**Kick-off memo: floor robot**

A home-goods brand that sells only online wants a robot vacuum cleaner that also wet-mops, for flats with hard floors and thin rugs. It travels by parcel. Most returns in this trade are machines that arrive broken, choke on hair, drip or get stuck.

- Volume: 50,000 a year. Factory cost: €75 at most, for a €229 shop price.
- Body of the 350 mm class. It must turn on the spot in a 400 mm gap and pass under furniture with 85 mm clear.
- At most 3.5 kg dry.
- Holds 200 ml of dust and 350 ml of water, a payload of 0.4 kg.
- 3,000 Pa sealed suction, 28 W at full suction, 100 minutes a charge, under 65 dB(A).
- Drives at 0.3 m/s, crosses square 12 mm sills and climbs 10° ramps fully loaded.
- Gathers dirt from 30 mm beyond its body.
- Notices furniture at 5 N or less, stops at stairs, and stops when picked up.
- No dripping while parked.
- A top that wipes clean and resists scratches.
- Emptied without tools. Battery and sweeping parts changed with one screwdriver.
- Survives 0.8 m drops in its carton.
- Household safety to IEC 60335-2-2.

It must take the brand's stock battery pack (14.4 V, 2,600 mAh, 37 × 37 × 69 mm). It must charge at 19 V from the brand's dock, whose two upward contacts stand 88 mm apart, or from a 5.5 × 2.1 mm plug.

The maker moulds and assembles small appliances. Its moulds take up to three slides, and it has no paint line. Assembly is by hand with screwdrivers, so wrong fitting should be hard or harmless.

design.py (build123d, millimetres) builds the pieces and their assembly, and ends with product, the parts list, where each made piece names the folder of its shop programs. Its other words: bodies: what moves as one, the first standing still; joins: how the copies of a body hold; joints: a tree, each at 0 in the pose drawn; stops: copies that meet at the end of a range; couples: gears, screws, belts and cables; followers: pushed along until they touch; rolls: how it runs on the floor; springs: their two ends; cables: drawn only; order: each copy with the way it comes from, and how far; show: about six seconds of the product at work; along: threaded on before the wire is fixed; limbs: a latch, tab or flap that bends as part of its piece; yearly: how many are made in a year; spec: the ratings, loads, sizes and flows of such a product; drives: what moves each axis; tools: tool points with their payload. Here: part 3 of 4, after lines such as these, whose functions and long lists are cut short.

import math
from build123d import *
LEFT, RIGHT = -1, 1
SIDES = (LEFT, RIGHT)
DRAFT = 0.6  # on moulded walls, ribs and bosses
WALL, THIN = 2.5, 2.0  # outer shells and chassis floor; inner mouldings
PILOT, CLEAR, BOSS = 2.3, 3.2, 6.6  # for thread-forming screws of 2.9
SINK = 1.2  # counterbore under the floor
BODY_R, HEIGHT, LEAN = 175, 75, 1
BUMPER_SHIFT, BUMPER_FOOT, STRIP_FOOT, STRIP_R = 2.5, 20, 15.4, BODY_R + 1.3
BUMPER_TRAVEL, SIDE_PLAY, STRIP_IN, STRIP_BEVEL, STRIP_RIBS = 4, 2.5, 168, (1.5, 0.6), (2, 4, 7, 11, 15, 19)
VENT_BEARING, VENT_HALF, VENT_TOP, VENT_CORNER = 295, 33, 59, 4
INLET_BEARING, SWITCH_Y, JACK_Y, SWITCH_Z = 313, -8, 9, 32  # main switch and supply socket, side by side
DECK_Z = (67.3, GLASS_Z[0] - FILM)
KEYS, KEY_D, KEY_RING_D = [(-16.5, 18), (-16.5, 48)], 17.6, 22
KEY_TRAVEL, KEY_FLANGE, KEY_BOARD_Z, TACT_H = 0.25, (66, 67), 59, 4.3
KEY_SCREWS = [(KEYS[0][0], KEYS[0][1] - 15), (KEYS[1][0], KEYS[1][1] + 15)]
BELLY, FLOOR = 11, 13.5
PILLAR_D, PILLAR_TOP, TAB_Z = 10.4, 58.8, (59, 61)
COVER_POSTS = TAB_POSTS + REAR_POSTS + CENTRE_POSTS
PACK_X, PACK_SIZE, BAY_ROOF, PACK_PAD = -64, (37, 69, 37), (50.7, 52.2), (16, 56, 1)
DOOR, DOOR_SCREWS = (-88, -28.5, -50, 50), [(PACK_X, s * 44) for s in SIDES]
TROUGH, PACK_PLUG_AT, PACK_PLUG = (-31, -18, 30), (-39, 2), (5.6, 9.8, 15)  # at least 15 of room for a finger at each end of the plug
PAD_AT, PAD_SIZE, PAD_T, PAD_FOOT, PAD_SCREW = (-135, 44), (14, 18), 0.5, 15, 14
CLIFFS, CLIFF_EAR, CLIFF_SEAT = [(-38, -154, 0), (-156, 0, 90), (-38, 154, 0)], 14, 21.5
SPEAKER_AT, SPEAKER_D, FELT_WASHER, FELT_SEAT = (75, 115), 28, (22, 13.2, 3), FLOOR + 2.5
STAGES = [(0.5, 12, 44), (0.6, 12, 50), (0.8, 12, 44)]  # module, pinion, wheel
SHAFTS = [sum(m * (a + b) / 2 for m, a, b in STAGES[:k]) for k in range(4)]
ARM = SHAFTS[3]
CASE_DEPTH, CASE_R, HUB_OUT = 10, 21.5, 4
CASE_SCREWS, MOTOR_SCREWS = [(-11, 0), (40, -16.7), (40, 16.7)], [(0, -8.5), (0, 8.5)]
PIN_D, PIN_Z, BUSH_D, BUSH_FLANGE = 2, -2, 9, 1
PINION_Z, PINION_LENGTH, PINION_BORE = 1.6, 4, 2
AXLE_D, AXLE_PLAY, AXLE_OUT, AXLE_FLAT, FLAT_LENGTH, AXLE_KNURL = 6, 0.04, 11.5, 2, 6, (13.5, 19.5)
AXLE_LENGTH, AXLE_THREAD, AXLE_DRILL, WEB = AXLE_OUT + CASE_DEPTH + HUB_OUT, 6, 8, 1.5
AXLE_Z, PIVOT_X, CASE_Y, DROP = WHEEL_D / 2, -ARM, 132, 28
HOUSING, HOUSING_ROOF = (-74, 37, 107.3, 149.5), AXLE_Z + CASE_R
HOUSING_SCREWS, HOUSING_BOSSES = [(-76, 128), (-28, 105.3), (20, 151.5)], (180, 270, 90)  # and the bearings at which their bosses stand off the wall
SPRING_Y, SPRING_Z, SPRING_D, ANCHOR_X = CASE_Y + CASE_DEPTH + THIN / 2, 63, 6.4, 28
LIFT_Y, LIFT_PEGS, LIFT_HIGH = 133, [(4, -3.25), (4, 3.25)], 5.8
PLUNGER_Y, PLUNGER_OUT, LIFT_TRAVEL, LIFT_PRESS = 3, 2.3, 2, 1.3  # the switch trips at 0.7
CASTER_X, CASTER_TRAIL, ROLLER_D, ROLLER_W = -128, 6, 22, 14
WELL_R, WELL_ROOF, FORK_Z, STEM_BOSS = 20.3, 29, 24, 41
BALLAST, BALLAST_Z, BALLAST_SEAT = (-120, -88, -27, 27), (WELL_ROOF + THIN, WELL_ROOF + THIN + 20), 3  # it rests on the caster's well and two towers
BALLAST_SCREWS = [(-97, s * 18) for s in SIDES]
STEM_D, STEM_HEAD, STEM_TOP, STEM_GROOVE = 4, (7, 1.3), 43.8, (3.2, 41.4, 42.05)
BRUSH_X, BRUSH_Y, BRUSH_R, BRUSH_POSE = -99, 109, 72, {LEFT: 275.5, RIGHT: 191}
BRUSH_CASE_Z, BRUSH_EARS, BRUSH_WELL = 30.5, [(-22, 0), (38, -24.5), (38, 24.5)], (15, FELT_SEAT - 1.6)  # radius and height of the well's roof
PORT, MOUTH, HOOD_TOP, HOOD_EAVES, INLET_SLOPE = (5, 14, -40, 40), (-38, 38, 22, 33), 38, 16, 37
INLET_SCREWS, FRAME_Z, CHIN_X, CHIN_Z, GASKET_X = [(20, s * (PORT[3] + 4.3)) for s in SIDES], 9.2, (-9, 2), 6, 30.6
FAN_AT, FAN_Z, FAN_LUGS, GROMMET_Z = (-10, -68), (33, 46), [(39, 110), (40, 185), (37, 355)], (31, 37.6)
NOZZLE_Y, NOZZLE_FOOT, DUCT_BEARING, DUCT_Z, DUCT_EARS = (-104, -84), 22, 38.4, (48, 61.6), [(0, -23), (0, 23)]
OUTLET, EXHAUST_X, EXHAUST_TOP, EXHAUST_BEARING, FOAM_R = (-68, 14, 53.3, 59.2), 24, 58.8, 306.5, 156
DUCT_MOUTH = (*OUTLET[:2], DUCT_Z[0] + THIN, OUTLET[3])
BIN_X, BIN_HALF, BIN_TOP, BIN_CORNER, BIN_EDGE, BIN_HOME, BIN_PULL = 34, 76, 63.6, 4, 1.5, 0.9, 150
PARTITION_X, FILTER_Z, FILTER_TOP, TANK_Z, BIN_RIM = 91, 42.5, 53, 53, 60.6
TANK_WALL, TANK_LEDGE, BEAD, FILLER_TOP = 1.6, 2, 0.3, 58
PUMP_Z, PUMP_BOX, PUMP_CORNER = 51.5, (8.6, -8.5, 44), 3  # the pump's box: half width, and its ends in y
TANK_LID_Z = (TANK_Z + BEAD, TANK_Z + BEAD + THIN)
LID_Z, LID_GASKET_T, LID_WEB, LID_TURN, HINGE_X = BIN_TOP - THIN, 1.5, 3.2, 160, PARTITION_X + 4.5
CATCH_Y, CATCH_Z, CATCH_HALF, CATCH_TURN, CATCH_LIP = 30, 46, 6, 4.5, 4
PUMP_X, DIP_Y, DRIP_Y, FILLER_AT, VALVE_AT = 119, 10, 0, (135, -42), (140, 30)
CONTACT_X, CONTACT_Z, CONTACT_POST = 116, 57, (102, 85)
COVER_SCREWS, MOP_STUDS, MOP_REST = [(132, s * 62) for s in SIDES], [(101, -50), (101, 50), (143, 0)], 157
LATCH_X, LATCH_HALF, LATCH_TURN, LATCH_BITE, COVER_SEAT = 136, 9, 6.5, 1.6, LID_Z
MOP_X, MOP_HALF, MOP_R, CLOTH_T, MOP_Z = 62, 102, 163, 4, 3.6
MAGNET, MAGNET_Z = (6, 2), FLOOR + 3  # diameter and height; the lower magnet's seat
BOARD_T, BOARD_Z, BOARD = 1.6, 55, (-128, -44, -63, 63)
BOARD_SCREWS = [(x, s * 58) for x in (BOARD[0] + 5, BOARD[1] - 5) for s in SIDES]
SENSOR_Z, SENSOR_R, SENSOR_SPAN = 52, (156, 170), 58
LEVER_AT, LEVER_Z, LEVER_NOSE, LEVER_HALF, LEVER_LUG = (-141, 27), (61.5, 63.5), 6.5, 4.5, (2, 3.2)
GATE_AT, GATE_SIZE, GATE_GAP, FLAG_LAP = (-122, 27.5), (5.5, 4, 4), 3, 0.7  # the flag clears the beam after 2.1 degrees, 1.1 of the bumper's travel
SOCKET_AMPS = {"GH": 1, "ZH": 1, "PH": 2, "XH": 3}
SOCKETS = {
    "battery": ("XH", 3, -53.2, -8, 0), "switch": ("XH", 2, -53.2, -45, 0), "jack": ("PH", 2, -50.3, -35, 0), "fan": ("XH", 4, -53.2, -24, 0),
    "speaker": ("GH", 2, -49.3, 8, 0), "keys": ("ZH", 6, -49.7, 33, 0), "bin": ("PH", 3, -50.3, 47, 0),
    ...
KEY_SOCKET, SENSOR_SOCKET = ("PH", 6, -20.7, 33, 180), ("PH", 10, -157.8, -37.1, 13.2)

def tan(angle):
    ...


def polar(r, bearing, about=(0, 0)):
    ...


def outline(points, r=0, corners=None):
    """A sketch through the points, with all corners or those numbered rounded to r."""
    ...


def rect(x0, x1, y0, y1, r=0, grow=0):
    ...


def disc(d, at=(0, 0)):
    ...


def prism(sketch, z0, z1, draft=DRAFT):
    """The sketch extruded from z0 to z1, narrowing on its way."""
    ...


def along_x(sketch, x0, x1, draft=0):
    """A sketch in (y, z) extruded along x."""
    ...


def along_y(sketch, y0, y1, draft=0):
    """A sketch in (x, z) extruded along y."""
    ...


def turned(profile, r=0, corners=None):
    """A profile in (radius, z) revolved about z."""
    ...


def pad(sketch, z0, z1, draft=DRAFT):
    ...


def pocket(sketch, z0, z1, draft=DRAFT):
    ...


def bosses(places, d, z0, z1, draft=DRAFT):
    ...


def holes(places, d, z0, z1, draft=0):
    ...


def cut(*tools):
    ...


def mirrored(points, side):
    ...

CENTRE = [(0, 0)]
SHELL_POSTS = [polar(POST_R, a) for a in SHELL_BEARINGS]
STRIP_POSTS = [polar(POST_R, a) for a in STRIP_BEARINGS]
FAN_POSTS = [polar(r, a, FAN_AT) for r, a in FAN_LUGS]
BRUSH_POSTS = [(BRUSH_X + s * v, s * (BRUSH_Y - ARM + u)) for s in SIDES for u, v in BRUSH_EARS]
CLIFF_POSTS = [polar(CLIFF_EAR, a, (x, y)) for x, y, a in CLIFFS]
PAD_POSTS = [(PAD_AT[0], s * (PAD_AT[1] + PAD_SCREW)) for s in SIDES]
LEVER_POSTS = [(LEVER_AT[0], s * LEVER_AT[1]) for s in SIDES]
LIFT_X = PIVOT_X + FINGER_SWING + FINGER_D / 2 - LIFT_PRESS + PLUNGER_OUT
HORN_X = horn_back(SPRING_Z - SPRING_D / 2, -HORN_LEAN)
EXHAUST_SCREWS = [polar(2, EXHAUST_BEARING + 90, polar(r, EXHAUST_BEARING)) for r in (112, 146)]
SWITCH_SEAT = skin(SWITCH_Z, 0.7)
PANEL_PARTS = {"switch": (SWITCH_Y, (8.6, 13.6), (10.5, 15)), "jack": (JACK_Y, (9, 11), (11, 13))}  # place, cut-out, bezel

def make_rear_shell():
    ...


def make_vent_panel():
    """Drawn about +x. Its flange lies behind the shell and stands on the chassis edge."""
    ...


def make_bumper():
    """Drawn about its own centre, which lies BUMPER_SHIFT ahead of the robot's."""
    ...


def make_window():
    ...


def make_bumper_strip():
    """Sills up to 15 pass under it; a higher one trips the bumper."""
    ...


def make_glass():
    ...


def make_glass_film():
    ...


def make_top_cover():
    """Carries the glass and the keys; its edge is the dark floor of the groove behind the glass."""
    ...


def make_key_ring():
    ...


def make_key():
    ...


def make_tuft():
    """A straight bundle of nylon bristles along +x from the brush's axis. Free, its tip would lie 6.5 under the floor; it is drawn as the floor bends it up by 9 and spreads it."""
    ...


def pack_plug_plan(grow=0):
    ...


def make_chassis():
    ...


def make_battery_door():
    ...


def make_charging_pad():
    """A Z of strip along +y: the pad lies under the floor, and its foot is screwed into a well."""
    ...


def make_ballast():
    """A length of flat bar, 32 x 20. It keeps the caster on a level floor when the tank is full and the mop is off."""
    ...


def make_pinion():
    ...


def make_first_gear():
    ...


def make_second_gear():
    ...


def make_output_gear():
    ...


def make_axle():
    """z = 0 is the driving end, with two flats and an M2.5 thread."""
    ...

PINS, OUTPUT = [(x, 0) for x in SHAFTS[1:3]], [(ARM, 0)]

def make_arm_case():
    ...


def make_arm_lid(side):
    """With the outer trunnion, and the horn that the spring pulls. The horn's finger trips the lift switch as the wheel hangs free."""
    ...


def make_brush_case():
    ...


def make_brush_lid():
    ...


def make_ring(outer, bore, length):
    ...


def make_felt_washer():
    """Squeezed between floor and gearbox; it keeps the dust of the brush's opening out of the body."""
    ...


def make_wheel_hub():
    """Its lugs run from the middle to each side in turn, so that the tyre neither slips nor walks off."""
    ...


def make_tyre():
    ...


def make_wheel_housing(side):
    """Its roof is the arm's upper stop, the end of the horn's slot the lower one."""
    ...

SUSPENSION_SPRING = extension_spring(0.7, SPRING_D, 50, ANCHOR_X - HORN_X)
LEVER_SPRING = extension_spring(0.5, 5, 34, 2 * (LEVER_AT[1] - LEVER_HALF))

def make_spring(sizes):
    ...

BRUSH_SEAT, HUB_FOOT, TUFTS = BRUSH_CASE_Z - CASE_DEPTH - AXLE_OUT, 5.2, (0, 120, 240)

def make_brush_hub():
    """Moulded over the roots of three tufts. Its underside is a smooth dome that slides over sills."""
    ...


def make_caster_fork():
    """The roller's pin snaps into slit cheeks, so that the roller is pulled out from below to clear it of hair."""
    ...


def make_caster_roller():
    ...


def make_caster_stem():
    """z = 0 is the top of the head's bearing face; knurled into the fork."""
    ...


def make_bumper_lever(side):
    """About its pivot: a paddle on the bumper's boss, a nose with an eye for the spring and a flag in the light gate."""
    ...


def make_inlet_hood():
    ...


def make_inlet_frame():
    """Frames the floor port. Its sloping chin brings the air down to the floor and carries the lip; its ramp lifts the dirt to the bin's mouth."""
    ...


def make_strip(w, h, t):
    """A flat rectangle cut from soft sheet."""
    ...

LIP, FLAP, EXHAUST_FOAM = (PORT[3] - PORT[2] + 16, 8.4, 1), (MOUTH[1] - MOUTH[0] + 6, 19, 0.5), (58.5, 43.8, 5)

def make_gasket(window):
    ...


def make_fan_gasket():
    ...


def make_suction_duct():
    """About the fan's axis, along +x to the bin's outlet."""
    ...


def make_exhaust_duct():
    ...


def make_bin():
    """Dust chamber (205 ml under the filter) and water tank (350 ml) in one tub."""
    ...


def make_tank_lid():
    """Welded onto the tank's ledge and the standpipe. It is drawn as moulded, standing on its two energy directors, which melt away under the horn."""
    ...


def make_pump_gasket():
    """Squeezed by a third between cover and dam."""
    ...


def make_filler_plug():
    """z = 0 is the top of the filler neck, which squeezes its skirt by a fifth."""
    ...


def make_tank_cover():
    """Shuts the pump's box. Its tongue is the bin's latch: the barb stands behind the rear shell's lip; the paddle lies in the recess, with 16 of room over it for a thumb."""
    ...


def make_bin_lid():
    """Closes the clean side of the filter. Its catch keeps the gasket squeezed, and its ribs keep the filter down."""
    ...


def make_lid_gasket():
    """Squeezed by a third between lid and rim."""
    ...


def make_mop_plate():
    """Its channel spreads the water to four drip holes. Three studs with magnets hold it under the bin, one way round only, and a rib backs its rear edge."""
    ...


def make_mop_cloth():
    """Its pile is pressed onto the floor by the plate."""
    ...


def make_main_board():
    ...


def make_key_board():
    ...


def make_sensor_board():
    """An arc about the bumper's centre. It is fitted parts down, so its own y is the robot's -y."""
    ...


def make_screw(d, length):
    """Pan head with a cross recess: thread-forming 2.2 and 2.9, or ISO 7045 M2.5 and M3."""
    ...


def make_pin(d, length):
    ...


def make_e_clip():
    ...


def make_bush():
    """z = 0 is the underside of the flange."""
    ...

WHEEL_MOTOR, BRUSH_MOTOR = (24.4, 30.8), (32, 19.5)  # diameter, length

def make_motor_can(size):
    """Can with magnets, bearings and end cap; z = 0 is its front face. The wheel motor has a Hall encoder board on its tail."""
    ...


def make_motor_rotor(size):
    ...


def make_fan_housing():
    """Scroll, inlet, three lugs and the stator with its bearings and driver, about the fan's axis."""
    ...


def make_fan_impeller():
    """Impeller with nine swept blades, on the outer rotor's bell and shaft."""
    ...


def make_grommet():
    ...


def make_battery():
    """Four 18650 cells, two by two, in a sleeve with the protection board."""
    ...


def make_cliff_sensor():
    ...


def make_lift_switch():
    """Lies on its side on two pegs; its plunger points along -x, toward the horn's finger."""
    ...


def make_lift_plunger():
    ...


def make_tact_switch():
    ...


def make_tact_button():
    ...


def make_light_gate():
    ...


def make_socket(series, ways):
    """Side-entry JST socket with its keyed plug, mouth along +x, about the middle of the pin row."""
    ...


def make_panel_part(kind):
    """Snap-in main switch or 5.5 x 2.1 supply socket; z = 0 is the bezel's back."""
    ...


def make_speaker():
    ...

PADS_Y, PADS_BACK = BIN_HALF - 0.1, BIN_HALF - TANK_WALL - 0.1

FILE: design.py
def make_contact_block():
    """Its three leaves wipe onto the bin's pads: the pump's two leads and the bin's sense contact."""
    (x, y), low, face = CONTACT_POST, CONTACT_Z - 3, BIN_HALF + 1
    with BuildPart() as part:
        pad(rect(CONTACT_X - 8, CONTACT_X + 8, face, face + 5.5), low, CONTACT_Z + 3, 0)
        pad(rect(x - 4, CONTACT_X - 8, face + 1.5, y + 3.5), low, low + 2, 0)
        for mid in (CONTACT_X - 4.5, CONTACT_X, CONTACT_X + 4.5):  # the leaves stand as the bin presses them, at half their stroke
            pad(outline([(mid - 2, face), (mid - 0.4, PADS_Y), (mid + 0.4, PADS_Y), (mid + 2, face)]), CONTACT_Z - 1, CONTACT_Z + 1, 0)
        holes([CONTACT_POST], CLEAR, low, CONTACT_Z)
    return part.part


def make_contact_pads():
    with BuildPart() as part:
        add(along_y(rect(CONTACT_X - 6.97, CONTACT_X + 6.97, CONTACT_Z - 2.47, CONTACT_Z + 2.47), PADS_BACK, PADS_Y))
    return part.part


def make_vent_valve():
    """Duckbill; z = 0 is the underside of its flange. It lets air in as the pump draws, and no water out."""
    with BuildPart() as part:
        add(turned([(0.8, 1), (3.2, 1), (3.2, 0), (2.2, 0), (2.2, -THIN), (2.5, -THIN), (1.8, -3.2), (1.8, -7), (0, -7), (0, -3.5), (0.8, -3.5)]))
        cut(*(along_x(outline([(s * 1.9, -3.5), (s * 1.9, -7), (s * 0.4, -7)]), -3, 3) for s in SIDES))
    return part.part


def make_pack_plug():
    """A pair of in-line plugs; the upper one snaps into the trough's roof. z = 0 is the roof's underside."""
    _, length, high = PACK_PLUG
    roof = BAY_ROOF[1] - BAY_ROOF[0]
    with BuildPart() as part:
        pad(pack_plug_plan(), roof + 2.5 - high, roof + 2.5, 0)
        pad(pack_plug_plan(1), -1.2, 0, 0)
        add([along_x(outline([(s * (length / 2 - 0.1), roof), (s * (length / 2 + 0.6), roof), (s * (length / 2 - 0.1), roof + 2.4)]), -1.5, 1.5) for s in SIDES])
    return part.part


def make_pump():
    """Micro diaphragm pump with check valves; both ports point down."""
    with BuildPart() as part:
        pad(rect(-6.02, 6.02, DRIP_Y - 5, DIP_Y + 6, 1), PUMP_Z, PUMP_Z + 10, 0)
        add(along_y(disc(12.04, (0, PUMP_Z + 5)), DIP_Y + 6, DIP_Y + 28) & prism(rect(-7, 7, 0, 50), PUMP_Z, PUMP_Z + 10, 0))
        bosses([(0, DIP_Y), (0, DRIP_Y)], 3.2, PUMP_Z, PUMP_Z - 5, 0)
        holes([(0, DIP_Y), (0, DRIP_Y)], 1.8, PUMP_Z - 5, PUMP_Z + 4)
        cut(along_y(disc(1.6, (0, PUMP_Z + 3)), DRIP_Y, DIP_Y))
    return part.part


FILTER, FILTER_GAP, FILTER_BAND = (BIN_X + THIN, PARTITION_X - 0.7, THIN - BIN_HALF, BIN_HALF - THIN), 1.2, 1.5  # the bin's inside; the filter's foam band is squeezed by 30%
CLIP_X, CLIP_Y, CLIP_Z, CLIP_HALF = (FILTER[0] + FILTER[1]) / 2, FILTER[3] - FILTER_GAP - 0.7, FILTER_Z + 5, 6  # where the mesh's two hooks catch the filter's frame


def make_mesh():
    """Clips under the HEPA filter; both lift out by the filter's tab."""
    hook = [(CLIP_Y, FILTER_Z + 1.5), (CLIP_Y + 0.8, FILTER_Z + 1.5), (CLIP_Y + 0.8, CLIP_Z + 1.5), (CLIP_Y + 0.3, CLIP_Z + 1.5), (CLIP_Y - 0.5, CLIP_Z + 0.3), (CLIP_Y - 0.5, CLIP_Z), (CLIP_Y, CLIP_Z)]
    x0, x1, y0, y1 = FILTER
    with BuildPart() as part:
        pad(rect(*FILTER, 2, -0.45), FILTER_Z, FILTER_Z + 1.5, 0)
        cut(*(prism(rect(x0 + 3, x1 - 3, y + 1, y + (y1 - y0 - 4) / 4 - 1), FILTER_Z + 0.2, FILTER_Z + 1.5, 0) for y in (y0 + 2 + k * (y1 - y0 - 4) / 4 for k in range(4))))
        add([along_x(outline([(s * y, z) for y, z in hook]), CLIP_X - CLIP_HALF, CLIP_X + CLIP_HALF) for s in SIDES])
    return part.part


def make_filter():
    """Pleats in a frame with a pull tab."""
    (x0, x1, y0, y1), low = FILTER, FILTER_Z + 1.5
    pleats = [(y0 + 4 + k * (y1 - y0 - 8) / 48, low + 0.6 + 7 * (k % 2)) for k in range(49)]
    with BuildPart() as part:
        pad(rect(*FILTER, 1, -FILTER_GAP), low, FILTER_TOP, 0)
        pocket(rect(*FILTER, 0, -4.5), low, FILTER_TOP, 0)
        add(along_x(outline(pleats + [(y, z + 0.9) for y, z in pleats[::-1]]), x0 + 4, x1 - 4))
        for s in SIDES:
            pocket(rect(CLIP_X - CLIP_HALF - 0.15, CLIP_X + CLIP_HALF + 0.15, s * (CLIP_Y - 0.1), s * y1), low, CLIP_Z, 0)
            pocket(rect(CLIP_X - CLIP_HALF - 0.15, CLIP_X + CLIP_HALF + 0.15, s * (CLIP_Y - 0.7), s * y1), CLIP_Z, CLIP_Z + 1.7, 0)
        pad(rect(x0 + 14, x1 - 14, 19.5, 20.5), FILTER_TOP - 1.5, FILTER_TOP + 7, 0)
        pad(rect(x0 + 4, x1 - 4, 19.5, 20.5), low, FILTER_TOP, 0)
    return part.part


def make_filter_band():
    with BuildPart() as part:
        pad(rect(*FILTER, 1 + FILTER_BAND, FILTER_BAND - FILTER_GAP), FILTER_TOP - 3.7, FILTER_TOP - 0.2, 0)
        pocket(rect(*FILTER, 1, -FILTER_GAP), FILTER_TOP - 3.7, FILTER_TOP - 0.2, 0)
    return part.part


def make_magnet():
    with BuildPart() as part:
        bosses(CENTRE, MAGNET[0], 0, MAGNET[1], 0)
    return part.part


def make_hook_tape():
    with BuildPart() as part:
        pad(rect(-8, 8, -60, 60, 2), MOP_Z - 0.6, MOP_Z, 0)
    return part.part


# ---- Places

def above(at, z):
    return Pos(*at, z)


def below(at, z):
    """For a screw that goes in from underneath."""
    return Pos(*at, z) * Rot(180, 0, 0)


def socket_place(socket, z):
    _, _, x, y, bearing = socket
    return Pos(x, y, z + BOARD_T) * Rot(0, 0, bearing)


def sockets(series, ways):
    return [socket_place(s, BOARD_Z) for s in SOCKETS.values() if s[:2] == (series, ways)]


UPRIGHT = Plane.YZ.location
BUMPER = Pos(-BUMPER_SHIFT, 0, 0)
SENSOR_BOARD = BUMPER * below((0, 0), SENSOR_Z + BOARD_T)
ARMS = [Plane((PIVOT_X, s * CASE_Y, AXLE_Z), x_dir=(1, 0, 0), z_dir=(0, s, 0)).location for s in SIDES]
BRUSH_DRIVES = [Plane((BRUSH_X, s * (BRUSH_Y - ARM), BRUSH_CASE_Z), x_dir=(0, s, 0), z_dir=(0, 0, -1)).location for s in SIDES]
GEARBOXES = ARMS + BRUSH_DRIVES
WHEELS = [arm * Pos(ARM, 0, 0) for arm in ARMS]
BRUSHES = [Pos(BRUSH_X, s * BRUSH_Y, 0) * Rot(0, 0, BRUSH_POSE[s]) for s in SIDES]
AXLES = [w * Pos(0, 0, -AXLE_OUT) for w in WHEELS] + [b * Pos(0, 0, BRUSH_SEAT) for b in BRUSHES]
LIFT_Z = HOUSING_ROOF + THIN + LIFT_HIGH / 2
LIFTS = [Pos(LIFT_X, s * LIFT_Y, LIFT_Z) * Rot(90 - 90 * s, 0, 0) * Pos(0, 0, -LIFT_HIGH / 2) for s in SIDES]
ROLLER = Pos(CASTER_X + CASTER_TRAIL, 0, ROLLER_D / 2) * Rot(90, 0, 0)
DUCT = Pos(*FAN_AT, 0) * Rot(0, 0, DUCT_BEARING)
PANEL = {kind: Rot(0, 0, INLET_BEARING) * Pos(SWITCH_SEAT, y, SWITCH_Z) * UPRIGHT for kind, (y, _, _) in PANEL_PARTS.items()}
LEVER_EYES = [(LEVER_AT[0] - LEVER_NOSE, s * LEVER_SPRING[4] / 2, sum(LEVER_Z) / 2) for s in SIDES]
FLAP_ROOT = MOUTH[3] - MOUTH[2] + 3
FLAP_AT = (BIN_X + 3.2 + (FILTER_Z - MOUTH[2] + 2) * tan(DRAFT), 0, MOUTH[2] - 2)


def gasket_place(window):
    return Pos(GASKET_X + (0.25 if window == MOUTH else 0), (window[0] + window[1]) / 2, (window[2] + window[3]) / 2) * UPRIGHT


if __name__ == "__main__":
    screw, long_screw = make_screw(2.9, 9.5), make_screw(2.9, 13)
    small_screw, short_screw = make_screw(2.2, 9.5), make_screw(2.2, 6.5)
    motor_screw, duct_screw, axle_screw = make_screw(3, 5), make_screw(2.5, 5), make_screw(2.5, 6)
    washer, wide_washer, bush, gear_pin, hinge_pin = make_ring(6, 2.7, 0.5), make_ring(8, 2.7, 0.8), make_bush(), make_pin(PIN_D, 14), make_pin(2, 8)
    key, key_ring, tact_switch, tact_button, light_gate = make_key(), make_key_ring(), make_tact_switch(), make_tact_button(), make_light_gate()
    pinion, first_gear, second_gear, output_gear, axle = make_pinion(), make_first_gear(), make_second_gear(), make_output_gear(), make_axle()
    arm_case, wheel_hub, tyre, lift_switch, lift_plunger = make_arm_case(), make_wheel_hub(), make_tyre(), make_lift_switch(), make_lift_plunger()
    brush_case, brush_lid, brush_hub, tuft, felt_washer = make_brush_case(), make_brush_lid(), make_brush_hub(), make_tuft(), make_felt_washer()
    wheel_motor, wheel_rotor, brush_motor, brush_rotor = (make(size) for size in (WHEEL_MOTOR, BRUSH_MOTOR) for make in (make_motor_can, make_motor_rotor))
    suspension_spring = make_spring(SUSPENSION_SPRING)
    charging_pad, cliff_sensor, grommet = make_charging_pad(), make_cliff_sensor(), make_grommet()
    socket = {kind: make_socket(*kind) for kind in {s[:2] for s in SOCKETS.values()}}

    assembly = Compound(children=[
        Pos() * make_chassis(),  # Chassis-1
        Pos() * make_rear_shell(),  # Rear shell-1
        Rot(0, 0, VENT_BEARING) * make_vent_panel(),  # Vent panel-1
        PANEL["switch"] * make_panel_part("switch"),  # Main switch-1
        PANEL["jack"] * make_panel_part("jack"),  # Supply socket-1
        *[below(at, PILLAR_TOP - THIN) * long_screw for at in SHELL_POSTS],  # Shell screw
        Pos() * make_top_cover(),  # Top cover-1
        Pos() * make_glass_film(),  # Glass film-1
        Pos() * make_glass(),  # Glass-1
        *[below(at, PILLAR_TOP - THIN) * screw for at in COVER_POSTS],  # Cover screw
        *[above(at, 0) * key_ring for at in KEYS],  # Key ring
        *[above(at, 0) * key for at in KEYS],  # Key
        Pos(0, 0, KEY_BOARD_Z) * make_key_board(),  # Key board-1
        *[above(at, KEY_BOARD_Z + BOARD_T) * tact_switch for at in KEYS],  # Key switch
        *[above(at, KEY_BOARD_Z + BOARD_T) * tact_button for at in KEYS],  # Key switch button
        *[below(at, KEY_BOARD_Z) * short_screw for at in KEY_SCREWS],  # Key board screw
        BUMPER * make_bumper(),  # Bumper-1
        BUMPER * make_window(),  # Window-1
        BUMPER * make_bumper_strip(),  # Bumper strip-1
        SENSOR_BOARD * make_sensor_board(),  # Sensor board-1
        *[BUMPER * below(at, SENSOR_Z - 1.6) * small_screw for at in STRIP_POSTS],  # Strip screw
        above(LEVER_POSTS[0], 0) * make_bumper_lever(LEFT),  # Left bumper lever-1
        above(LEVER_POSTS[1], 0) * make_bumper_lever(RIGHT),  # Right bumper lever-1
        Pos(*LEVER_EYES[0]) * Rot(-90, 0, 0) * make_spring(LEVER_SPRING),  # Lever spring-1
        *[above(at, LEVER_Z[1] + 0.2) * washer for at in LEVER_POSTS],  # Lever washer
        *[above(at, LEVER_Z[1] + 0.7) * small_screw for at in LEVER_POSTS],  # Lever screw
        *[arm * arm_case for arm in ARMS],  # Arm case
        ARMS[0] * make_arm_lid(LEFT),  # Left arm lid-1
        ARMS[1] * make_arm_lid(RIGHT),  # Right arm lid-1
        *[drive * brush_case for drive in BRUSH_DRIVES],  # Brush case
        *[drive * brush_lid for drive in BRUSH_DRIVES],  # Brush lid
        *[arm * Pos(0, 0, -THIN) * wheel_motor for arm in ARMS],  # Wheel motor
        *[arm * Pos(0, 0, -THIN) * wheel_rotor for arm in ARMS],  # Wheel motor rotor
        *[drive * Pos(0, 0, -THIN) * brush_motor for drive in BRUSH_DRIVES],  # Brush motor
        *[drive * Pos(0, 0, -THIN) * brush_rotor for drive in BRUSH_DRIVES],  # Brush motor rotor
        *[box * above(at, 0) * motor_screw for box in GEARBOXES for at in MOTOR_SCREWS],  # Motor screw
        *[box * Pos(0, 0, PINION_Z) * pinion for box in GEARBOXES],  # Pinion
        *[box * above(PINS[0], 0) * first_gear for box in GEARBOXES],  # First gear
        *[box * above(PINS[1], 0) * second_gear for box in GEARBOXES],  # Second gear
        *[box * Pos(ARM, 0, 0) * output_gear for box in GEARBOXES],  # Output gear
        *[box * above(at, PIN_Z) * gear_pin for box in GEARBOXES for at in PINS],  # Gear pin
        *[box * Pos(ARM, 0, 0) * bush for box in GEARBOXES],  # Case bush
        *[box * below((ARM, 0), CASE_DEPTH) * bush for box in GEARBOXES],  # Lid bush
        *[box * above(at, CASE_DEPTH + THIN) * small_screw for box in GEARBOXES for at in CASE_SCREWS],  # Gearbox screw
        *[place * axle for place in AXLES],  # Axle
        *[place * below((0, 0), -WEB) * axle_screw for place in AXLES],  # Axle screw
        *[wheel * wheel_hub for wheel in WHEELS],  # Wheel hub
        *[wheel * tyre for wheel in WHEELS],  # Tyre
        Pos() * make_wheel_housing(LEFT),  # Left wheel housing-1
        Pos() * make_wheel_housing(RIGHT),  # Right wheel housing-1
        *[below(at, BELLY + SINK) * screw for s in SIDES for at in mirrored(HOUSING_SCREWS, s)],  # Housing screw
        *[Pos(HORN_X, s * SPRING_Y, SPRING_Z) * UPRIGHT * suspension_spring for s in SIDES],  # Suspension spring
        *[place * lift_switch for place in LIFTS],  # Lift switch
        *[place * lift_plunger for place in LIFTS],  # Lift switch plunger
        *[brush * brush_hub for brush in BRUSHES],  # Brush hub
        *[brush * Rot(0, 0, a) * tuft for brush in BRUSHES for a in TUFTS],  # Tuft
        *[brush * Pos(0, 0, FELT_SEAT) * felt_washer for brush in BRUSHES],  # Felt washer
        *[above(at, BRUSH_CASE_Z + THIN) * small_screw for at in BRUSH_POSTS],  # Brush drive screw
        Pos(CASTER_X, 0, 0) * make_caster_fork(),  # Caster fork-1
        Pos(CASTER_X, 0, FORK_Z) * make_caster_stem(),  # Caster stem-1
        Pos(CASTER_X, 0, STEM_GROOVE[1] + 0.025) * make_e_clip(),  # Caster clip-1
        ROLLER * make_caster_roller(),  # Caster roller-1
        ROLLER * Pos(0, 0, -10) * make_pin(3, 20),  # Roller pin-1
        Pos() * make_ballast(),  # Ballast-1
        *[above(at, BALLAST_Z[0] + BALLAST_SEAT) * screw for at in BALLAST_SCREWS],  # Ballast screw
        Pos() * make_inlet_hood(),  # Inlet hood-1
        Pos() * make_inlet_frame(),  # Inlet frame-1
        Pos(PORT[1] + 1.8, 0, FRAME_Z - LIP[1]) * UPRIGHT * make_strip(*LIP),  # Inlet lip-1
        *[below(at, FRAME_Z) * long_screw for at in INLET_SCREWS],  # Inlet screw
        gasket_place(MOUTH) * make_gasket(MOUTH),  # Mouth gasket-1
        gasket_place(DUCT_MOUTH) * make_gasket(DUCT_MOUTH),  # Outlet gasket-1
        above(FAN_AT, 0) * make_fan_housing(),  # Fan-1
        above(FAN_AT, 0) * make_fan_impeller(),  # Fan impeller-1
        *[above(at, 0) * grommet for at in FAN_POSTS],  # Grommet
        *[above(at, GROMMET_Z[1]) * wide_washer for at in FAN_POSTS],  # Fan washer
        *[above(at, GROMMET_Z[1] + 0.8) * small_screw for at in FAN_POSTS],  # Fan screw
        above(FAN_AT, FAN_Z[1]) * make_fan_gasket(),  # Fan gasket-1
        DUCT * make_suction_duct(),  # Suction duct-1
        *[DUCT * above(at, DUCT_Z[0] + 1.8) * duct_screw for at in DUCT_EARS],  # Duct screw
        Pos() * make_exhaust_duct(),  # Exhaust duct-1
        Rot(0, 0, VENT_BEARING + 0.5) * Pos(FOAM_R, 0, FLOOR) * UPRIGHT * make_strip(*EXHAUST_FOAM),  # Exhaust foam-1
        *[below(at, BELLY + SINK) * screw for at in EXHAUST_SCREWS],  # Exhaust screw
        Pos(PACK_X, 0, BELLY + THIN) * make_battery(),  # Battery-1
        Pos(PACK_X, -PACK_PAD[1] / 2, BAY_ROOF[0] - PACK_PAD[2]) * make_strip(*PACK_PAD),  # Battery pad-1
        above(PACK_PLUG_AT, BAY_ROOF[0]) * make_pack_plug(),  # Battery plug-1
        Pos() * make_battery_door(),  # Battery door-1
        *[below(at, BELLY + 0.8) * screw for at in DOOR_SCREWS],  # Door screw
        *[Pos(PAD_AT[0], s * PAD_AT[1], 0) * Rot(0, 0, 90 - 90 * s) * charging_pad for s in SIDES],  # Charging pad
        *[below(at, PAD_FOOT) * short_screw for at in PAD_POSTS],  # Pad screw
        *[Pos(x, y, 0) * Rot(0, 0, way) * cliff_sensor for x, y, way in CLIFFS],  # Cliff sensor
        *[above(at, CLIFF_SEAT + 1.6) * small_screw for at in CLIFF_POSTS],  # Cliff screw
        above(SPEAKER_AT, FLOOR) * make_speaker(),  # Speaker-1
        Pos() * make_contact_block(),  # Contact block-1
        above(CONTACT_POST, CONTACT_Z - 1) * screw,  # Contact screw-1
        Pos(0, 0, BOARD_Z) * make_main_board(),  # Main board-1
        *[above(at, BOARD_Z + BOARD_T) * screw for at in BOARD_SCREWS],  # Board screw
        *[above((GATE_AT[0], s * GATE_AT[1]), BOARD_Z + BOARD_T) * light_gate for s in SIDES],  # Light gate
        *[place * socket["XH", 2] for place in sockets("XH", 2)],  # Socket XH2
        *[place * socket["XH", 3] for place in sockets("XH", 3)],  # Socket XH3
        *[place * socket["XH", 4] for place in sockets("XH", 4)],  # Socket XH4
        *[place * socket["GH", 2] for place in sockets("GH", 2)],  # Socket GH2
        *[place * socket["ZH", 2] for place in sockets("ZH", 2)],  # Socket ZH2
        *[place * socket["ZH", 3] for place in sockets("ZH", 3)],  # Socket ZH3
        *[place * socket["ZH", 6] for place in sockets("ZH", 6)],  # Socket ZH6
        *[place * socket["PH", 2] for place in sockets("PH", 2)],  # Socket PH2
        *[place * socket["PH", 3] for place in sockets("PH", 3)],  # Socket PH3
        *[place * socket["PH", 4] for place in sockets("PH", 4)],  # Socket PH4
        *[place * socket["PH", 6] for place in sockets("PH", 6) + [socket_place(KEY_SOCKET, KEY_BOARD_Z)]],  # Socket PH6
        *[place * socket["PH", 10] for place in sockets("PH", 10) + [SENSOR_BOARD * socket_place(SENSOR_SOCKET, 0)]],  # Socket PH10
        Pos() * make_bin(),  # Bin-1
        Pos() * make_tank_lid(),  # Tank lid-1
        above(FILLER_AT, FILLER_TOP) * make_filler_plug(),  # Filler plug-1
        above(VALVE_AT, TANK_LID_Z[1]) * make_vent_valve(),  # Vent valve-1
        Pos() * make_tank_cover(),  # Tank cover-1
        Pos(0, 0, LID_Z - LID_GASKET_T) * make_pump_gasket(),  # Pump gasket-1
        *[above(at, COVER_SEAT) * short_screw for at in COVER_SCREWS],  # Tank screw
        Pos() * make_bin_lid(),  # Bin lid-1
        Pos(0, 0, LID_Z - LID_GASKET_T) * make_lid_gasket(),  # Lid gasket-1
        *[Pos(HINGE_X, s * BIN_HALF, LID_Z) * Rot(90 * s, 0, 0) * hinge_pin for s in SIDES],  # Hinge pin
        Pos(*FLAP_AT) * Rot(0, -DRAFT, 0) * UPRIGHT * make_strip(*FLAP),  # Bin flap-1
        Pos() * make_mesh(),  # Mesh filter-1
        Pos() * make_filter(),  # HEPA filter-1
        Pos() * make_filter_band(),  # HEPA band-1
        Pos() * make_contact_pads(),  # Contact pads-1
        Pos(PUMP_X, 0, 0) * make_pump(),  # Pump-1
        below((PUMP_X, DIP_Y), PUMP_Z) * make_ring(5, 3, 35),  # Dip tube-1
        below((PUMP_X, DRIP_Y), PUMP_Z) * make_ring(5, 3, 40),  # Drip tube-1
        Pos() * make_mop_plate(),  # Mop plate-1
        *[above(at, MAGNET_Z + k * MAGNET[1]) * make_magnet() for k in (0, 1) for at in MOP_STUDS],  # Magnet
        *[Pos(x, 0, 0) * make_hook_tape() for x in (MOP_X + 14, MOP_X + 70)],  # Hook tape
        Pos() * make_mop_cloth(),  # Mop cloth-1
    ])


# ---- The product

def copies(piece, *numbers):
    return [f"{piece}-{k}" for k in numbers or (1,)]


def upto(piece, count):
    return copies(piece, *range(1, count + 1))


def share(piece, k, each):
    """The copies of the k-th unit, which has `each` of them."""
    return copies(piece, *range((k - 1) * each + 1, k * each + 1))


def made(material, finish, **more):
    return {"material": material, "finish": finish, **more}


def bought(name, finish, material, grams, **more):
    return {"bought": name, "finish": finish, "material": material, "grams": grams, **more}


def tapped(places, z0, z1, d=2.5):
    return [{"male": False, "d": d, "pitch": {2.5: 0.45, 3: 0.5}[d], "from": [*at, z0], "to": [*at, z1]} for at in places]


def put(names, way=None, travel=40, **more):
    return {"put": [names] if isinstance(names, str) else names, **({"from": list(way), "travel": travel} if way else {}), **more}


def hinge(name, on, at, axis, **more):
    return {"name": name, "type": "hinge", "on": on, "moves": name, "at": list(at), "axis": list(axis), **more}


def slide(name, on, at, axis, travel, **more):
    return {"name": name, "type": "slide", "on": on, "moves": name, "at": list(at), "axis": list(axis), "range": [0, travel], **more}


UP, DOWN, BACK, AHEAD = (0, 0, 1), (0, 0, -1), (1, 0, 0), (-1, 0, 0)
WHITE, BLACK, GREY, IVORY, SMOKED = "#f2f4f3 plastic", "#1b1c1e plastic", "#8d9094 plastic", "#ece7d8 plastic", "#5c6268 plastic"
MADE = {  # the moulds of bumper and rear shell give their outside a fine grain
    "Chassis": made("ABS", BLACK), "Rear shell": made("ABS", WHITE), "Vent panel": made("ABS", WHITE), "Top cover": made("ABS", "#33373a plastic"),
    "Key ring": made("ABS", WHITE), "Key": made("ABS", WHITE), "Bumper": made("ABS", WHITE), "Bumper strip": made("ABS", WHITE), "Window": made("PC", "#15191b plastic"),
    "Left bumper lever": made("acetal (POM)", BLACK), "Right bumper lever": made("acetal (POM)", BLACK), "Lever spring": made("spring steel", "steel"),
    "Arm case": made("PA6-GF30", BLACK), "Left arm lid": made("PA6-GF30", BLACK), "Right arm lid": made("PA6-GF30", BLACK),
    "Brush case": made("PA6-GF30", GREY), "Brush lid": made("PA6-GF30", GREY), "Pinion": made("brass C360", "brass"),
    "First gear": made("acetal (POM)", IVORY), "Second gear": made("PA6", IVORY), "Output gear": made("acetal (POM)", IVORY),
    "Axle": made("free-cutting steel 11SMnPb30", "nickel", threads=tapped(CENTRE, 0, AXLE_THREAD)),
    "Wheel hub": made("acetal (POM)", GREY), "Tyre": made("rubber NR", "black rubber"), "Left wheel housing": made("ABS", BLACK), "Right wheel housing": made("ABS", BLACK),
    "Suspension spring": made("spring steel", "steel"), "Brush hub": made("PA6", BLACK), "Felt washer": made("felt", "grey felt"),
    "Caster fork": made("acetal (POM)", BLACK), "Caster roller": made("PA6", WHITE), "Caster stem": made("cold-heading steel C10C", "zinc steel"),
    "Ballast": made("free-cutting steel 11SMnPb30", "zinc steel"),
    "Inlet hood": made("ABS", BLACK), "Inlet frame": made("ABS", GREY), "Inlet lip": made("rubber NBR", "black rubber"),
    "Mouth gasket": made("foam", "black foam"), "Outlet gasket": made("foam", "black foam"), "Fan gasket": made("foam", "black foam"),
    "Suction duct": made("ABS", GREY), "Exhaust duct": made("ABS", BLACK), "Exhaust foam": made("foam", "black foam"),
    "Battery door": made("ABS", BLACK), "Battery pad": made("foam", "black foam"), "Charging pad": made("phosphor bronze", "nickel"),
    "Main board": made("FR4", "green"), "Key board": made("FR4", "green"), "Sensor board": made("FR4", "black"),
    "Bin": made("ABS", SMOKED), "Tank lid": made("ABS", SMOKED), "Tank cover": made("ABS", WHITE), "Bin lid": made("ABS", SMOKED),
    "Filler plug": made("silicone", "#3f7fc0 plastic"), "Bin flap": made("rubber NBR", "black rubber"), "Lid gasket": made("foam", "black foam"),
    "Pump gasket": made("foam", "black foam"),
    "Mop plate": made("ABS", WHITE), "Mop cloth": made("fabric", "#7d93a8 fabric"),
}
STANDARD = {
    "TAPPING 2.9x9.5": ["Cover screw", "Housing screw", "Exhaust screw", "Door screw", "Board screw", "Contact screw", "Ballast screw"],
    "TAPPING 2.9x13": ["Shell screw", "Inlet screw"],
    "TAPPING 2.2x9.5": ["Strip screw", "Lever screw", "Gearbox screw", "Brush drive screw", "Fan screw", "Cliff screw"],
    "TAPPING 2.2x6.5": ["Key board screw", "Pad screw", "Tank screw"],
    "ISO7045 M3x5 with thread-locking patch": ["Motor screw"], "ISO7045 M2.5x6 with thread-locking patch": ["Axle screw"],
    "ISO7045 M2.5x5 with nylon patch": ["Duct screw"],  # dry and clamping (DIN 267-28), since the heads bear on ABS
    "ISO7089 M2.5": ["Lever washer"], "ISO2338 2x14": ["Gear pin"], "DIN6799 3.2": ["Caster clip"],
}
WHEEL_MOTOR_NAME = "DC motor RK-370, 14.4 V 4 W, 5000 rpm, 5 mN m, with knurled shaft and Hall encoder"
BRUSH_MOTOR_NAME = "DC motor RF-500, 14.4 V 1.2 W, 8400 rpm, 1.3 mN m, with knurled shaft"
FAN_NAME = "brushless DC motor with blower, 14.4 V 15 W, 24000 rpm and 3000 Pa sealed, 18000 rpm at 5.6 l/s, with constant-power driver"
LIFT_NAME = "long-stroke microswitch 12.8 x 6.5 x 5.8, 1 A, trips at 0.7 of its 2 mm"
HEPA_NAME = "pleated HEPA filter H11 in a PP frame, with a band of 5 kPa foam and a pull tab, 52 x 146 x 9"
BUSH = bought("sintered bronze flanged bush 6 x 9 x 5, knurled outside", "bronze", "sintered bronze", 1.3)
BOUGHT = {
    "Glass": bought("tempered glass disc 318 x 3, back-printed white", "#f4f6f5 paint", "glass", 590),
    "Glass film": bought("double-sided acrylic foam adhesive film 0.5", "grey", "foam", 25),
    "Wheel motor": bought(WHEEL_MOTOR_NAME, "zinc steel", "steel", 42, threads=tapped(MOTOR_SCREWS, 0, -3.5, 3)),
    "Wheel motor rotor": bought(WHEEL_MOTOR_NAME, "copper", "steel", 20),
    "Brush motor": bought(BRUSH_MOTOR_NAME, "zinc steel", "steel", 29, threads=tapped(MOTOR_SCREWS, 0, -3.5, 3)),
    "Brush motor rotor": bought(BRUSH_MOTOR_NAME, "copper", "steel", 16),
    "Fan": bought(FAN_NAME, BLACK, "PBT-GF30", 110, threads=tapped([polar(y, DUCT_BEARING + 90) for _, y in DUCT_EARS], DUCT_Z[0], FAN_Z[1] - 1.5)),

    "Fan impeller": bought(FAN_NAME, GREY, "PA6-GF30", 35),
    "Case bush": BUSH, "Lid bush": BUSH,
    "Grommet": bought("rubber grommet 8.8 x 4.5 x 6.6", "black rubber", "rubber", 0.3),
    "Fan washer": bought("large washer 2.7 x 8 x 0.8, DIN 9021", "zinc steel", "steel", 0.3),
    "Tuft": bought("straight nylon bristle tuft, 3.4 x 67", "#0b0b0b plastic", "PA6", 0.8),
    "Battery": bought("lithium battery pack, 4 cells 18650, 14.4 V 2600 mAh, with protection board and thermistor", "#8fce6a plastic", "lithium cells", 200),
    "Battery plug": bought("in-line connector pair with panel lock, 3 ways, 3 A", BLACK, "PA6", 1.5),
    "Cliff sensor": bought("infrared cliff sensor module 3.3 V", BLACK, "PC", 3),
    "Lift switch": bought(LIFT_NAME, BLACK, "PBT", 0.5), "Lift switch plunger": bought(LIFT_NAME, "red plastic", "POM", 0.05),
    "Key switch": bought("tactile switch 6 x 6 x 4.3, 1.6 N", BLACK, "PBT", 0.2), "Key switch button": bought("tactile switch 6 x 6 x 4.3, 1.6 N", BLACK, "PBT", 0.05),
    "Light gate": bought("slotted photo interrupter TCPT1300X01, 3 mm gap", BLACK, "PC", 0.1),
    "Main switch": bought("snap-in rocker switch KCD11, 3 A", "#0b0b0b plastic", "PA6", 2),
    "Supply socket": bought("snap-in DC socket 5.5 x 2.1, 19 V 1 A", "#0b0b0b plastic", "PBT", 2),
    "Speaker": bought("speaker 28 mm, 32 ohm 0.5 W", "steel", "steel", 6),
    "Contact block": bought("leaf spring connector, 3 ways, 1 A, 1.5 stroke", BLACK, "PBT", 1.5), "Contact pads": bought("contact pad block with potted leads, 3 ways", "brass", "PBT", 0.6),
    "Pump": bought("micro diaphragm water pump 5 V 0.6 W, with check valves that open at 3 kPa", GREY, "POM", 14),
    "Vent valve": bought("silicone duckbill valve for a 4 mm hole", "clear", "silicone", 0.1),
    "Dip tube": bought("silicone tube 5 x 3 x 35", "clear", "silicone", 0.5), "Drip tube": bought("silicone tube 5 x 3 x 40", "clear", "silicone", 0.6),
    "Mesh filter": bought("nylon mesh filter in a frame with two clips, 53 x 147", GREY, "PA6", 4),
    "HEPA filter": bought(HEPA_NAME, "white", "PP", 13), "HEPA band": bought(HEPA_NAME, "black foam", "foam", 0.5),
    "Hinge pin": bought("hinge pin 2 x 8 with a knurled end", "steel", "stainless steel", 0.2), "Roller pin": bought("axle pin 3 x 20 with a knurled end", "steel", "stainless steel", 1.1),
    "Magnet": bought("neodymium disc magnet 6 x 2, N42", "nickel", "neodymium", 0.4),
    "Hook tape": bought("self-adhesive hook tape 16 x 120", "white", "PA6", 0.6),
    # Each socket is drawn with its lead's plug in it
    **{f"Socket {series}{ways}": bought(f"JST {series} side-entry socket with plug, {ways} ways, {SOCKET_AMPS[series]} A", IVORY, "PA6", 0.15 * ways)
       for series, ways in sorted({s[:2] for s in SOCKETS.values()})},
}
pieces = {
    **{name: {"folder": name.lower().replace(" ", "_"), **words} for name, words in MADE.items()},
    **{name: {"bought": size} for size, names in STANDARD.items() for name in names}, **BOUGHT,
}

# The sockets on the main board; the last PH6 is the key board's and the last PH10 the sensor board's
MAIN_SOCKETS = [name for kind in sorted({s[:2] for s in SOCKETS.values()}) for name in upto(f"Socket {kind[0]}{kind[1]}", len(sockets(*kind)))]
KEY_PLUG, SENSOR_PLUG = f"Socket PH6-{len(sockets('PH', 6)) + 1}", f"Socket PH10-{len(sockets('PH', 10)) + 1}"
TANK = ["Bin-1", "Tank lid-1", "Filler plug-1", "Vent valve-1", "Tank cover-1", "Pump gasket-1", *upto("Tank screw", 2), *upto("Hinge pin", 2), "Bin flap-1", "Mesh filter-1", "HEPA filter-1", "HEPA band-1",
        "Contact pads-1", "Pump-1", "Dip tube-1", "Drip tube-1", "Mop plate-1", *upto("Magnet", 6), *upto("Hook tape", 2), "Mop cloth-1"]
bodies = {
    "frame": ["Chassis-1"],
    "bumper": ["Bumper-1", "Window-1", "Bumper strip-1", "Sensor board-1", SENSOR_PLUG, *upto("Strip screw", 6)],
    "caster": ["Caster fork-1", "Caster stem-1", "Caster clip-1", "Roller pin-1"], "caster roller": ["Caster roller-1"],
    "fan": ["Fan impeller-1"], "bin": TANK, "bin lid": ["Bin lid-1", "Lid gasket-1"],
}
joints = [
    slide("bumper", "frame", (-BODY_R, 0, TAB_Z[0]), BACK, BUMPER_TRAVEL),  # a knock off centre also yaws it by a degree, which works one lever only
    hinge("caster", "frame", (CASTER_X, 0, WELL_ROOF), UP),
    hinge("caster roller", "caster", ROLLER.position, (0, 1, 0)),
    hinge("fan", "frame", (*FAN_AT, FAN_Z[0]), UP),
    slide("bin", "frame", (PARTITION_X, 0, FLOOR), BACK, BIN_PULL, comes_out=True, after={"latch": LATCH_TURN}),
    hinge("bin lid", "bin", (HINGE_X, 0, LID_Z), (0, 1, 0), range=[0, LID_TURN], after={"latch": LATCH_TURN, "bin": BIN_PULL, "catch": CATCH_TURN}, holds_by="hand"),
]
stops = [
    {"joint": "bumper", "at": 0, "between": ["Bumper-1", "Top cover-1"]}, {"joint": "bumper", "at": BUMPER_TRAVEL, "between": ["Bumper strip-1", "Chassis-1"]},
    {"joint": "bin", "at": 0, "between": ["Bin-1", "Mouth gasket-1"]},  # a push takes it on to the chassis's ribs, so that the barb rises freely
    {"joint": "bin lid", "at": 0, "between": ["Lid gasket-1", "Bin-1"]}, {"joint": "bin lid", "at": LID_TURN, "between": ["Bin lid-1", "Tank cover-1"]},
]
joins = [
    ["Glass film-1", "Top cover-1", "glue"], ["Glass-1", "Glass film-1", "glue"], ["Window-1", "Bumper-1", "glue"],
    ["Main switch-1", "Rear shell-1", "snap"], ["Supply socket-1", "Rear shell-1", "snap"], ["Speaker-1", "Chassis-1", "glue"],
    ["Caster stem-1", "Caster fork-1", "press"], ["Roller pin-1", "Caster fork-1", "snap"], ["Caster clip-1", "Caster stem-1", "snap"],
    ["Inlet lip-1", "Inlet frame-1", "glue"], ["Mouth gasket-1", "Inlet hood-1", "glue"], ["Outlet gasket-1", "Suction duct-1", "glue"],
    ["Fan gasket-1", "Fan-1", "glue"], ["Exhaust foam-1", "Exhaust duct-1", "glue"], ["Battery pad-1", "Chassis-1", "glue"], ["Battery plug-1", "Chassis-1", "snap"],
    ["Tank lid-1", "Bin-1", "weld"],  # by ultrasound
    ["Pump gasket-1", "Tank cover-1", "glue"], ["Mesh filter-1", "HEPA filter-1", "snap"], ["HEPA band-1", "Bin-1", "press"],
    *[join for n in (1, 2, 3) for join in ([f"Magnet-{n}", "Mop plate-1", "glue"], [f"Magnet-{n + 3}", "Bin-1", "glue"], [f"Magnet-{n}", f"Magnet-{n + 3}", "magnet"])],
    ["Filler plug-1", "Tank lid-1", "press"], ["Vent valve-1", "Tank lid-1", "snap"], ["Bin flap-1", "Bin-1", "glue"], ["Contact pads-1", "Bin-1", "glue"], ["Lid gasket-1", "Bin lid-1", "glue"],
    ["Dip tube-1", "Pump-1", "press"], ["Drip tube-1", "Pump-1", "press"], ["Dip tube-1", "Tank lid-1", "press"], ["Drip tube-1", "Tank lid-1", "press"],
    *[[name, "Main board-1", "solder"] for name in MAIN_SOCKETS + upto("Light gate", 2)], [KEY_PLUG, "Key board-1", "solder"], [SENSOR_PLUG, "Sensor board-1", "solder"],
]
springs = [{"copy": "Lever spring-1", "from": ["left lever", list(LEVER_EYES[0])], "to": ["right lever", list(LEVER_EYES[1])]}]
couples, followers, drives, steps = [], [], [], []

# The four gearboxes: 1 and 2 drive the wheels, 3 and 4 the brushes
for k, (name, box) in enumerate(zip(("left wheel", "right wheel", "left brush", "right brush"), GEARBOXES), 1):
    is_wheel, side, n = k <= 2, name.split()[0], 2 - k % 2
    kind, carrier = ("Wheel", f"{side} arm") if is_wheel else ("Brush", "frame")
    case, lid = (f"Arm case-{n}", f"{side.title()} arm lid-1") if is_wheel else (f"Brush case-{n}", f"Brush lid-{n}")
    motor, rotor, hub, axis = f"{kind} motor-{n}", f"{kind} motor rotor-{n}", f"{kind} hub-{n}", (0, -1, 0) if is_wheel else UP
    train, gears = [f"{name} rotor", f"{name} first gear", f"{name} second gear", name], [f"{g}-{k}" for g in ("Pinion", "First gear", "Second gear", "Output gear")]
    out = tuple(round(c) for c in Plane(box).z_dir)
    back = tuple(-c for c in out)
    if is_wheel:
        bodies[carrier] = [case, lid, motor, f"Case bush-{k}", f"Lid bush-{k}", *share("Gear pin", k, 2), *share("Motor screw", k, 2), *share("Gearbox screw", k, 3)]
        joints.append(hinge(carrier, "frame", box.position, (0, 1, 0), range=[0, DROP], lifted=True, holds_by="load"))
    bodies.update({train[0]: [rotor, gears[0]], train[1]: [gears[1]], train[2]: [gears[2]],
                   name: [gears[3], f"Axle-{k}", f"Axle screw-{k}", hub, *(copies("Tyre", n) if is_wheel else share("Tuft", n, 3))]})
    joints += [hinge(shaft, carrier, (box * Pos(x, 0, CASE_DEPTH / 2)).position, axis) for shaft, x in zip(train, SHAFTS)]
    couples += [{"follows": train[i], "drive": train[i + 1], "ratio": -wheel / small, "between": gears[i:i + 2]} for i, (_, small, wheel) in reversed(list(enumerate(STAGES)))]
    # Motor torque x 56 x 0.73 for three moulded stages; the peak is the driver's current limit
    drives.append({"joint": name, "by": [motor, rotor], "brake": False, **({"rated": 0.2, "peak": 0.5, "speed": 530} if is_wheel else {"rated": 0.05, "peak": 0.15, "speed": 900})})
    joins += [[gears[0], rotor, "press"], [gears[3], f"Axle-{k}", "press"], [f"Case bush-{k}", case, "press"], [f"Lid bush-{k}", lid, "press"]]
    joins += [[f"Tyre-{n}", hub, "press"]] if is_wheel else [[hub, bristles, "overmould"] for bristles in share("Tuft", n, 3)]
    steps += [
        {"group": f"{name} output", "steps": [put(gears[3]), put(f"Axle-{k}", back if is_wheel else out, 30)]},
        {"group": f"{name} lid", "steps": [put(lid), put(f"Lid bush-{k}", back, 10)]},
        # A brush's hub isn't slid onto its tufts but moulded round them
        {"group": f"{name} hub", "steps": [put(hub), put(f"Tyre-{n}", out, 25)] if is_wheel else [put(share("Tuft", n, 3)), put(hub, UP, 15)]},
        {"group": f"{name} drive", "steps": [
            put(case), put([f"Case bush-{k}", *share("Gear pin", k, 2)], out, 20), put([motor, rotor], back, 45), put(share("Motor screw", k, 2), out, 20),
            put(gears[0], out, 15), put(f"@{name} output", out, 30), put(gears[1], out, 15), put(gears[2], out, 15), put(f"@{name} lid", out, 20),
            put(share("Gearbox screw", k, 3), out, 15), *([put(f"@{name} hub", back, 30), put(f"Axle screw-{k}", back, 20)] if is_wheel else [])]},
    ]
drives.append({"joint": "fan", "by": ["Fan-1", "Fan impeller-1"], "rated": 0.006, "peak": 0.01, "speed": 144000, "brake": False})

for n, (side, s) in enumerate((("left", LEFT), ("right", RIGHT)), 1):
    arm, lever, plunger, button = f"{side} arm", f"{side} lever", f"{side} lift switch", ("home key", "start key")[n - 1]
    lid, housing, paddle = (f"{side.title()} {piece}-1" for piece in ("arm lid", "wheel housing", "bumper lever"))
    bodies.update({lever: [paddle], plunger: [f"Lift switch plunger-{n}"], button: [f"Key-{n}", f"Key switch button-{n}"]})
    joints += [
        hinge(lever, "frame", (*LEVER_POSTS[n - 1], LEVER_Z[0]), (0, 0, -s), range=[0, 9]),
        slide(plunger, "frame", (LIFT_X, s * (LIFT_Y + PLUNGER_Y), LIFT_Z), BACK, LIFT_TRAVEL),
        # The key only lies on the switch's button, whose own spring and stops hold both; they stand as one body
        slide(button, "frame", (*KEYS[n - 1], DECK_Z[0]), DOWN, KEY_TRAVEL, holds_by=[f"Key switch-{n}", f"Key switch button-{n}"]),
    ]
    stops += [
        {"joint": arm, "at": 0, "between": [f"Arm case-{n}", housing]}, {"joint": arm, "at": DROP, "between": [lid, housing]},
        {"joint": button, "at": KEY_TRAVEL, "between": [f"Key switch button-{n}", f"Key switch-{n}"]},
    ]
    followers += [{"joint": lever, "between": [paddle, "Bumper-1"], "toward": -1}, {"joint": plunger, "between": [f"Lift switch plunger-{n}", lid], "toward": -1}]
    springs.append({"copy": f"Suspension spring-{n}", "from": [arm, [HORN_X, s * SPRING_Y, SPRING_Z]], "to": ["frame", [HORN_X + SUSPENSION_SPRING[4], s * SPRING_Y, SPRING_Z]]})
    joins += [
        [f"Key ring-{n}", "Top cover-1", "glue"], [f"Key switch-{n}", "Key board-1", "solder"], [f"Hinge pin-{n}", "Bin-1", "press"], [f"Lift switch-{n}", housing, "press"],
        [f"Hook tape-{n}", "Mop plate-1", "glue"], ["Mop cloth-1", f"Hook tape-{n}", "sew"],  # the cloth's loops cling to the hooks, and it peels off for washing
    ]

outward = lambda bearing: (*polar(1, bearing), 0)
order = steps + [
    {"group": "roller", "steps": [put("Caster roller-1"), put("Roller pin-1", (0, 1, 0), 25)]},
    {"group": "caster", "steps": [put("Caster fork-1"), put("Caster stem-1", DOWN, 45), put("@roller", DOWN, 30)]},
    {"group": "inlet frame", "steps": [put("Inlet frame-1"), put("Inlet lip-1", DOWN, 15)]},
    {"group": "fan", "steps": [put(["Fan-1", "Fan impeller-1"]), put(upto("Grommet", 3), UP, 20), put("Fan gasket-1", UP, 10)]},
    {"group": "exhaust", "steps": [put("Exhaust duct-1"), put("Exhaust foam-1", DOWN, 50)]},
    {"group": "main board", "steps": [put("Main board-1"), put(MAIN_SOCKETS + upto("Light gate", 2), UP, 10)]},
    {"group": "sensor board", "steps": [put("Sensor board-1"), put(SENSOR_PLUG, DOWN, 10)]},
    {"group": "bumper", "steps": [put("Bumper-1"), put("Window-1", AHEAD, 170), put("@sensor board", DOWN, 45), put("Bumper strip-1", DOWN, 45), put(upto("Strip screw", 6), DOWN, 55)]},
    {"group": "key board", "steps": [put("Key board-1"), put(KEY_PLUG, UP, 10), *(put([f"Key switch-{n}", f"Key switch button-{n}"], UP, 10) for n in (1, 2))]},
    {"group": "top", "steps": [put("Top cover-1"), put("Glass film-1", UP, 10), put("Glass-1", UP, 10), put(upto("Key ring", 2), UP, 10), put(upto("Key", 2), DOWN, 20),
                               put("@key board", DOWN, 15), put(upto("Key board screw", 2), DOWN, 15)]},
    {"group": "rear shell", "steps": [put("Rear shell-1"), put(["Main switch-1", "Supply socket-1"], outward(INLET_BEARING), 20)]},
    {"group": "pump", "steps": [put("Pump-1"), put(["Dip tube-1", "Drip tube-1"], DOWN, 10)]},
    {"group": "mop", "steps": [put("Mop plate-1"), put(upto("Magnet", 3), UP, 10), put(upto("Hook tape", 2), DOWN, 10), put("Mop cloth-1", DOWN, 10)]},
    {"group": "bin lid", "steps": [put("Bin lid-1"), put("Lid gasket-1", DOWN, 25)]},
    {"group": "tank cover", "steps": [put("Tank cover-1"), put("Pump gasket-1", DOWN, 25)]},
    {"group": "filter", "steps": [put(["HEPA filter-1", "HEPA band-1"]), put("Mesh filter-1", DOWN, 10)]},
    {"group": "bin", "steps": [
        put("Bin-1"), put(copies("Magnet", 4, 5, 6), DOWN, 10), put("Tank lid-1", UP, 20), put("Contact pads-1", (0, 1, 0), 10), put("Bin flap-1", path=[[4, 0, 0], [0, 0, 50]]), put("@pump", UP, 60),
        put(["Filler plug-1", "Vent valve-1"], UP, 22), put("@tank cover", UP, 25), put(upto("Tank screw", 2), UP, 12),
        put("@filter", UP, 25), put("@bin lid", UP, 28),
        put("Hinge pin-1", (0, -1, 0), 12), put("Hinge pin-2", (0, 1, 0), 12), put("@mop", DOWN, 12)]},
    # From below
    put("Chassis-1"), put("@caster", DOWN, 45), put(upto("Charging pad", 2), DOWN, 15), put(upto("Pad screw", 2), DOWN, 15), put(["Battery plug-1", "Battery pad-1"], DOWN, 55),
    # From above; hood, housings and exhaust duct drop into their collars
    put("Caster clip-1", AHEAD, 8), put([*upto("Cliff sensor", 3), "Speaker-1", *upto("Felt washer", 2)], UP, 60), put(upto("Cliff screw", 3), UP, 60),
    put("Inlet hood-1", UP, 60), put("Mouth gasket-1", BACK, 10),
    put("@left brush drive", UP, 60), put("@right brush drive", UP, 60), put(upto("Brush drive screw", 6), UP, 45),
    put("Ballast-1", UP, 60), put(upto("Ballast screw", 2), UP, 45),
    put("@left wheel drive", UP, 70), put("@right wheel drive", UP, 70), put(["Left wheel housing-1", "Right wheel housing-1"], UP, 60),
    put("@fan", UP, 55), put(upto("Fan washer", 3), UP, 30), put(upto("Fan screw", 3), UP, 35), put("@exhaust", UP, 60),
    # From below, with the chassis upright in its fixture
    put("@inlet frame", DOWN, 22), put(upto("Inlet screw", 2), DOWN, 20), put(upto("Housing screw", 6), DOWN, 15), put(upto("Exhaust screw", 2), DOWN, 15),
    # From above; the levers' spring is hooked in last, when the bumper holds them
    *(put([f"Lift switch-{n}", f"Lift switch plunger-{n}"], UP, 15) for n in (1, 2)), put(upto("Suspension spring", 2), UP, 15),
    put("Suction duct-1", UP, 25), put(upto("Duct screw", 2), UP, 20), put("Outlet gasket-1", BACK, 10), put("Contact block-1", UP, 15), put("Contact screw-1", UP, 20),
    put("@main board", UP, 15), put(upto("Board screw", 4), UP, 20),
    put(["Left bumper lever-1", "Right bumper lever-1"], UP, 20), put(upto("Lever washer", 2), UP, 15), put(upto("Lever screw", 2), UP, 20),
    put("@bumper", AHEAD, 185), put("Lever spring-1", UP, 15), put("Vent panel-1", outward(VENT_BEARING), 15), put("@rear shell", UP, 65), put("@top", UP, 25),
    # From below
    put(upto("Shell screw", 4), DOWN, 65), put(upto("Cover screw", 6), DOWN, 65),
    put("Battery-1", DOWN, 55), put("Battery door-1", DOWN, 15), put(upto("Door screw", 2), DOWN, 15),
    put("@left brush hub", DOWN, 15), put("@right brush hub", DOWN, 15), put(copies("Axle screw", 3, 4), DOWN, 15), put("@bin", BACK, BIN_PULL),
]


CORE_COLOURS = ("red", "black", "yellow", "blue", "white", "green", "orange", "grey", "brown", "purple")


def harness(count, d, way, side=1, on="frame"):
    """Cores of diameter d, in one or two rows, through points (x, y, z, direction); a point lies on the body named after it, or on `on`."""
    rows, cores = 1 if count < 4 else 2, [[] for _ in range(count)]
    last = None
    for x, y, z, heading, *body in way:
        place, heading = Vector(x, side * y, z), Vector(heading[0], side * heading[1], heading[2]).normalized()
        if last is None:
            across = Vector(UP).cross(heading)  # the red core leaves its plug at pin 1
        else:  # the bundle bends without twisting
            across -= (last + heading) * (across.dot(heading) / (1 + last.dot(heading)))
        last = heading
        for k, core in enumerate(cores):
            column, row = k // rows - (count / rows - 1) / 2, k % rows - (rows - 1) / 2
            core.append([body[0] if body else on, [round(c, 2) for c in place + (across * column + across.cross(heading) * row) * d], [round(c, 3) for c in heading]])
    return [{"d": d, "finish": f"{colour} plastic", "through": core} for colour, core in zip(CORE_COLOURS, cores)]
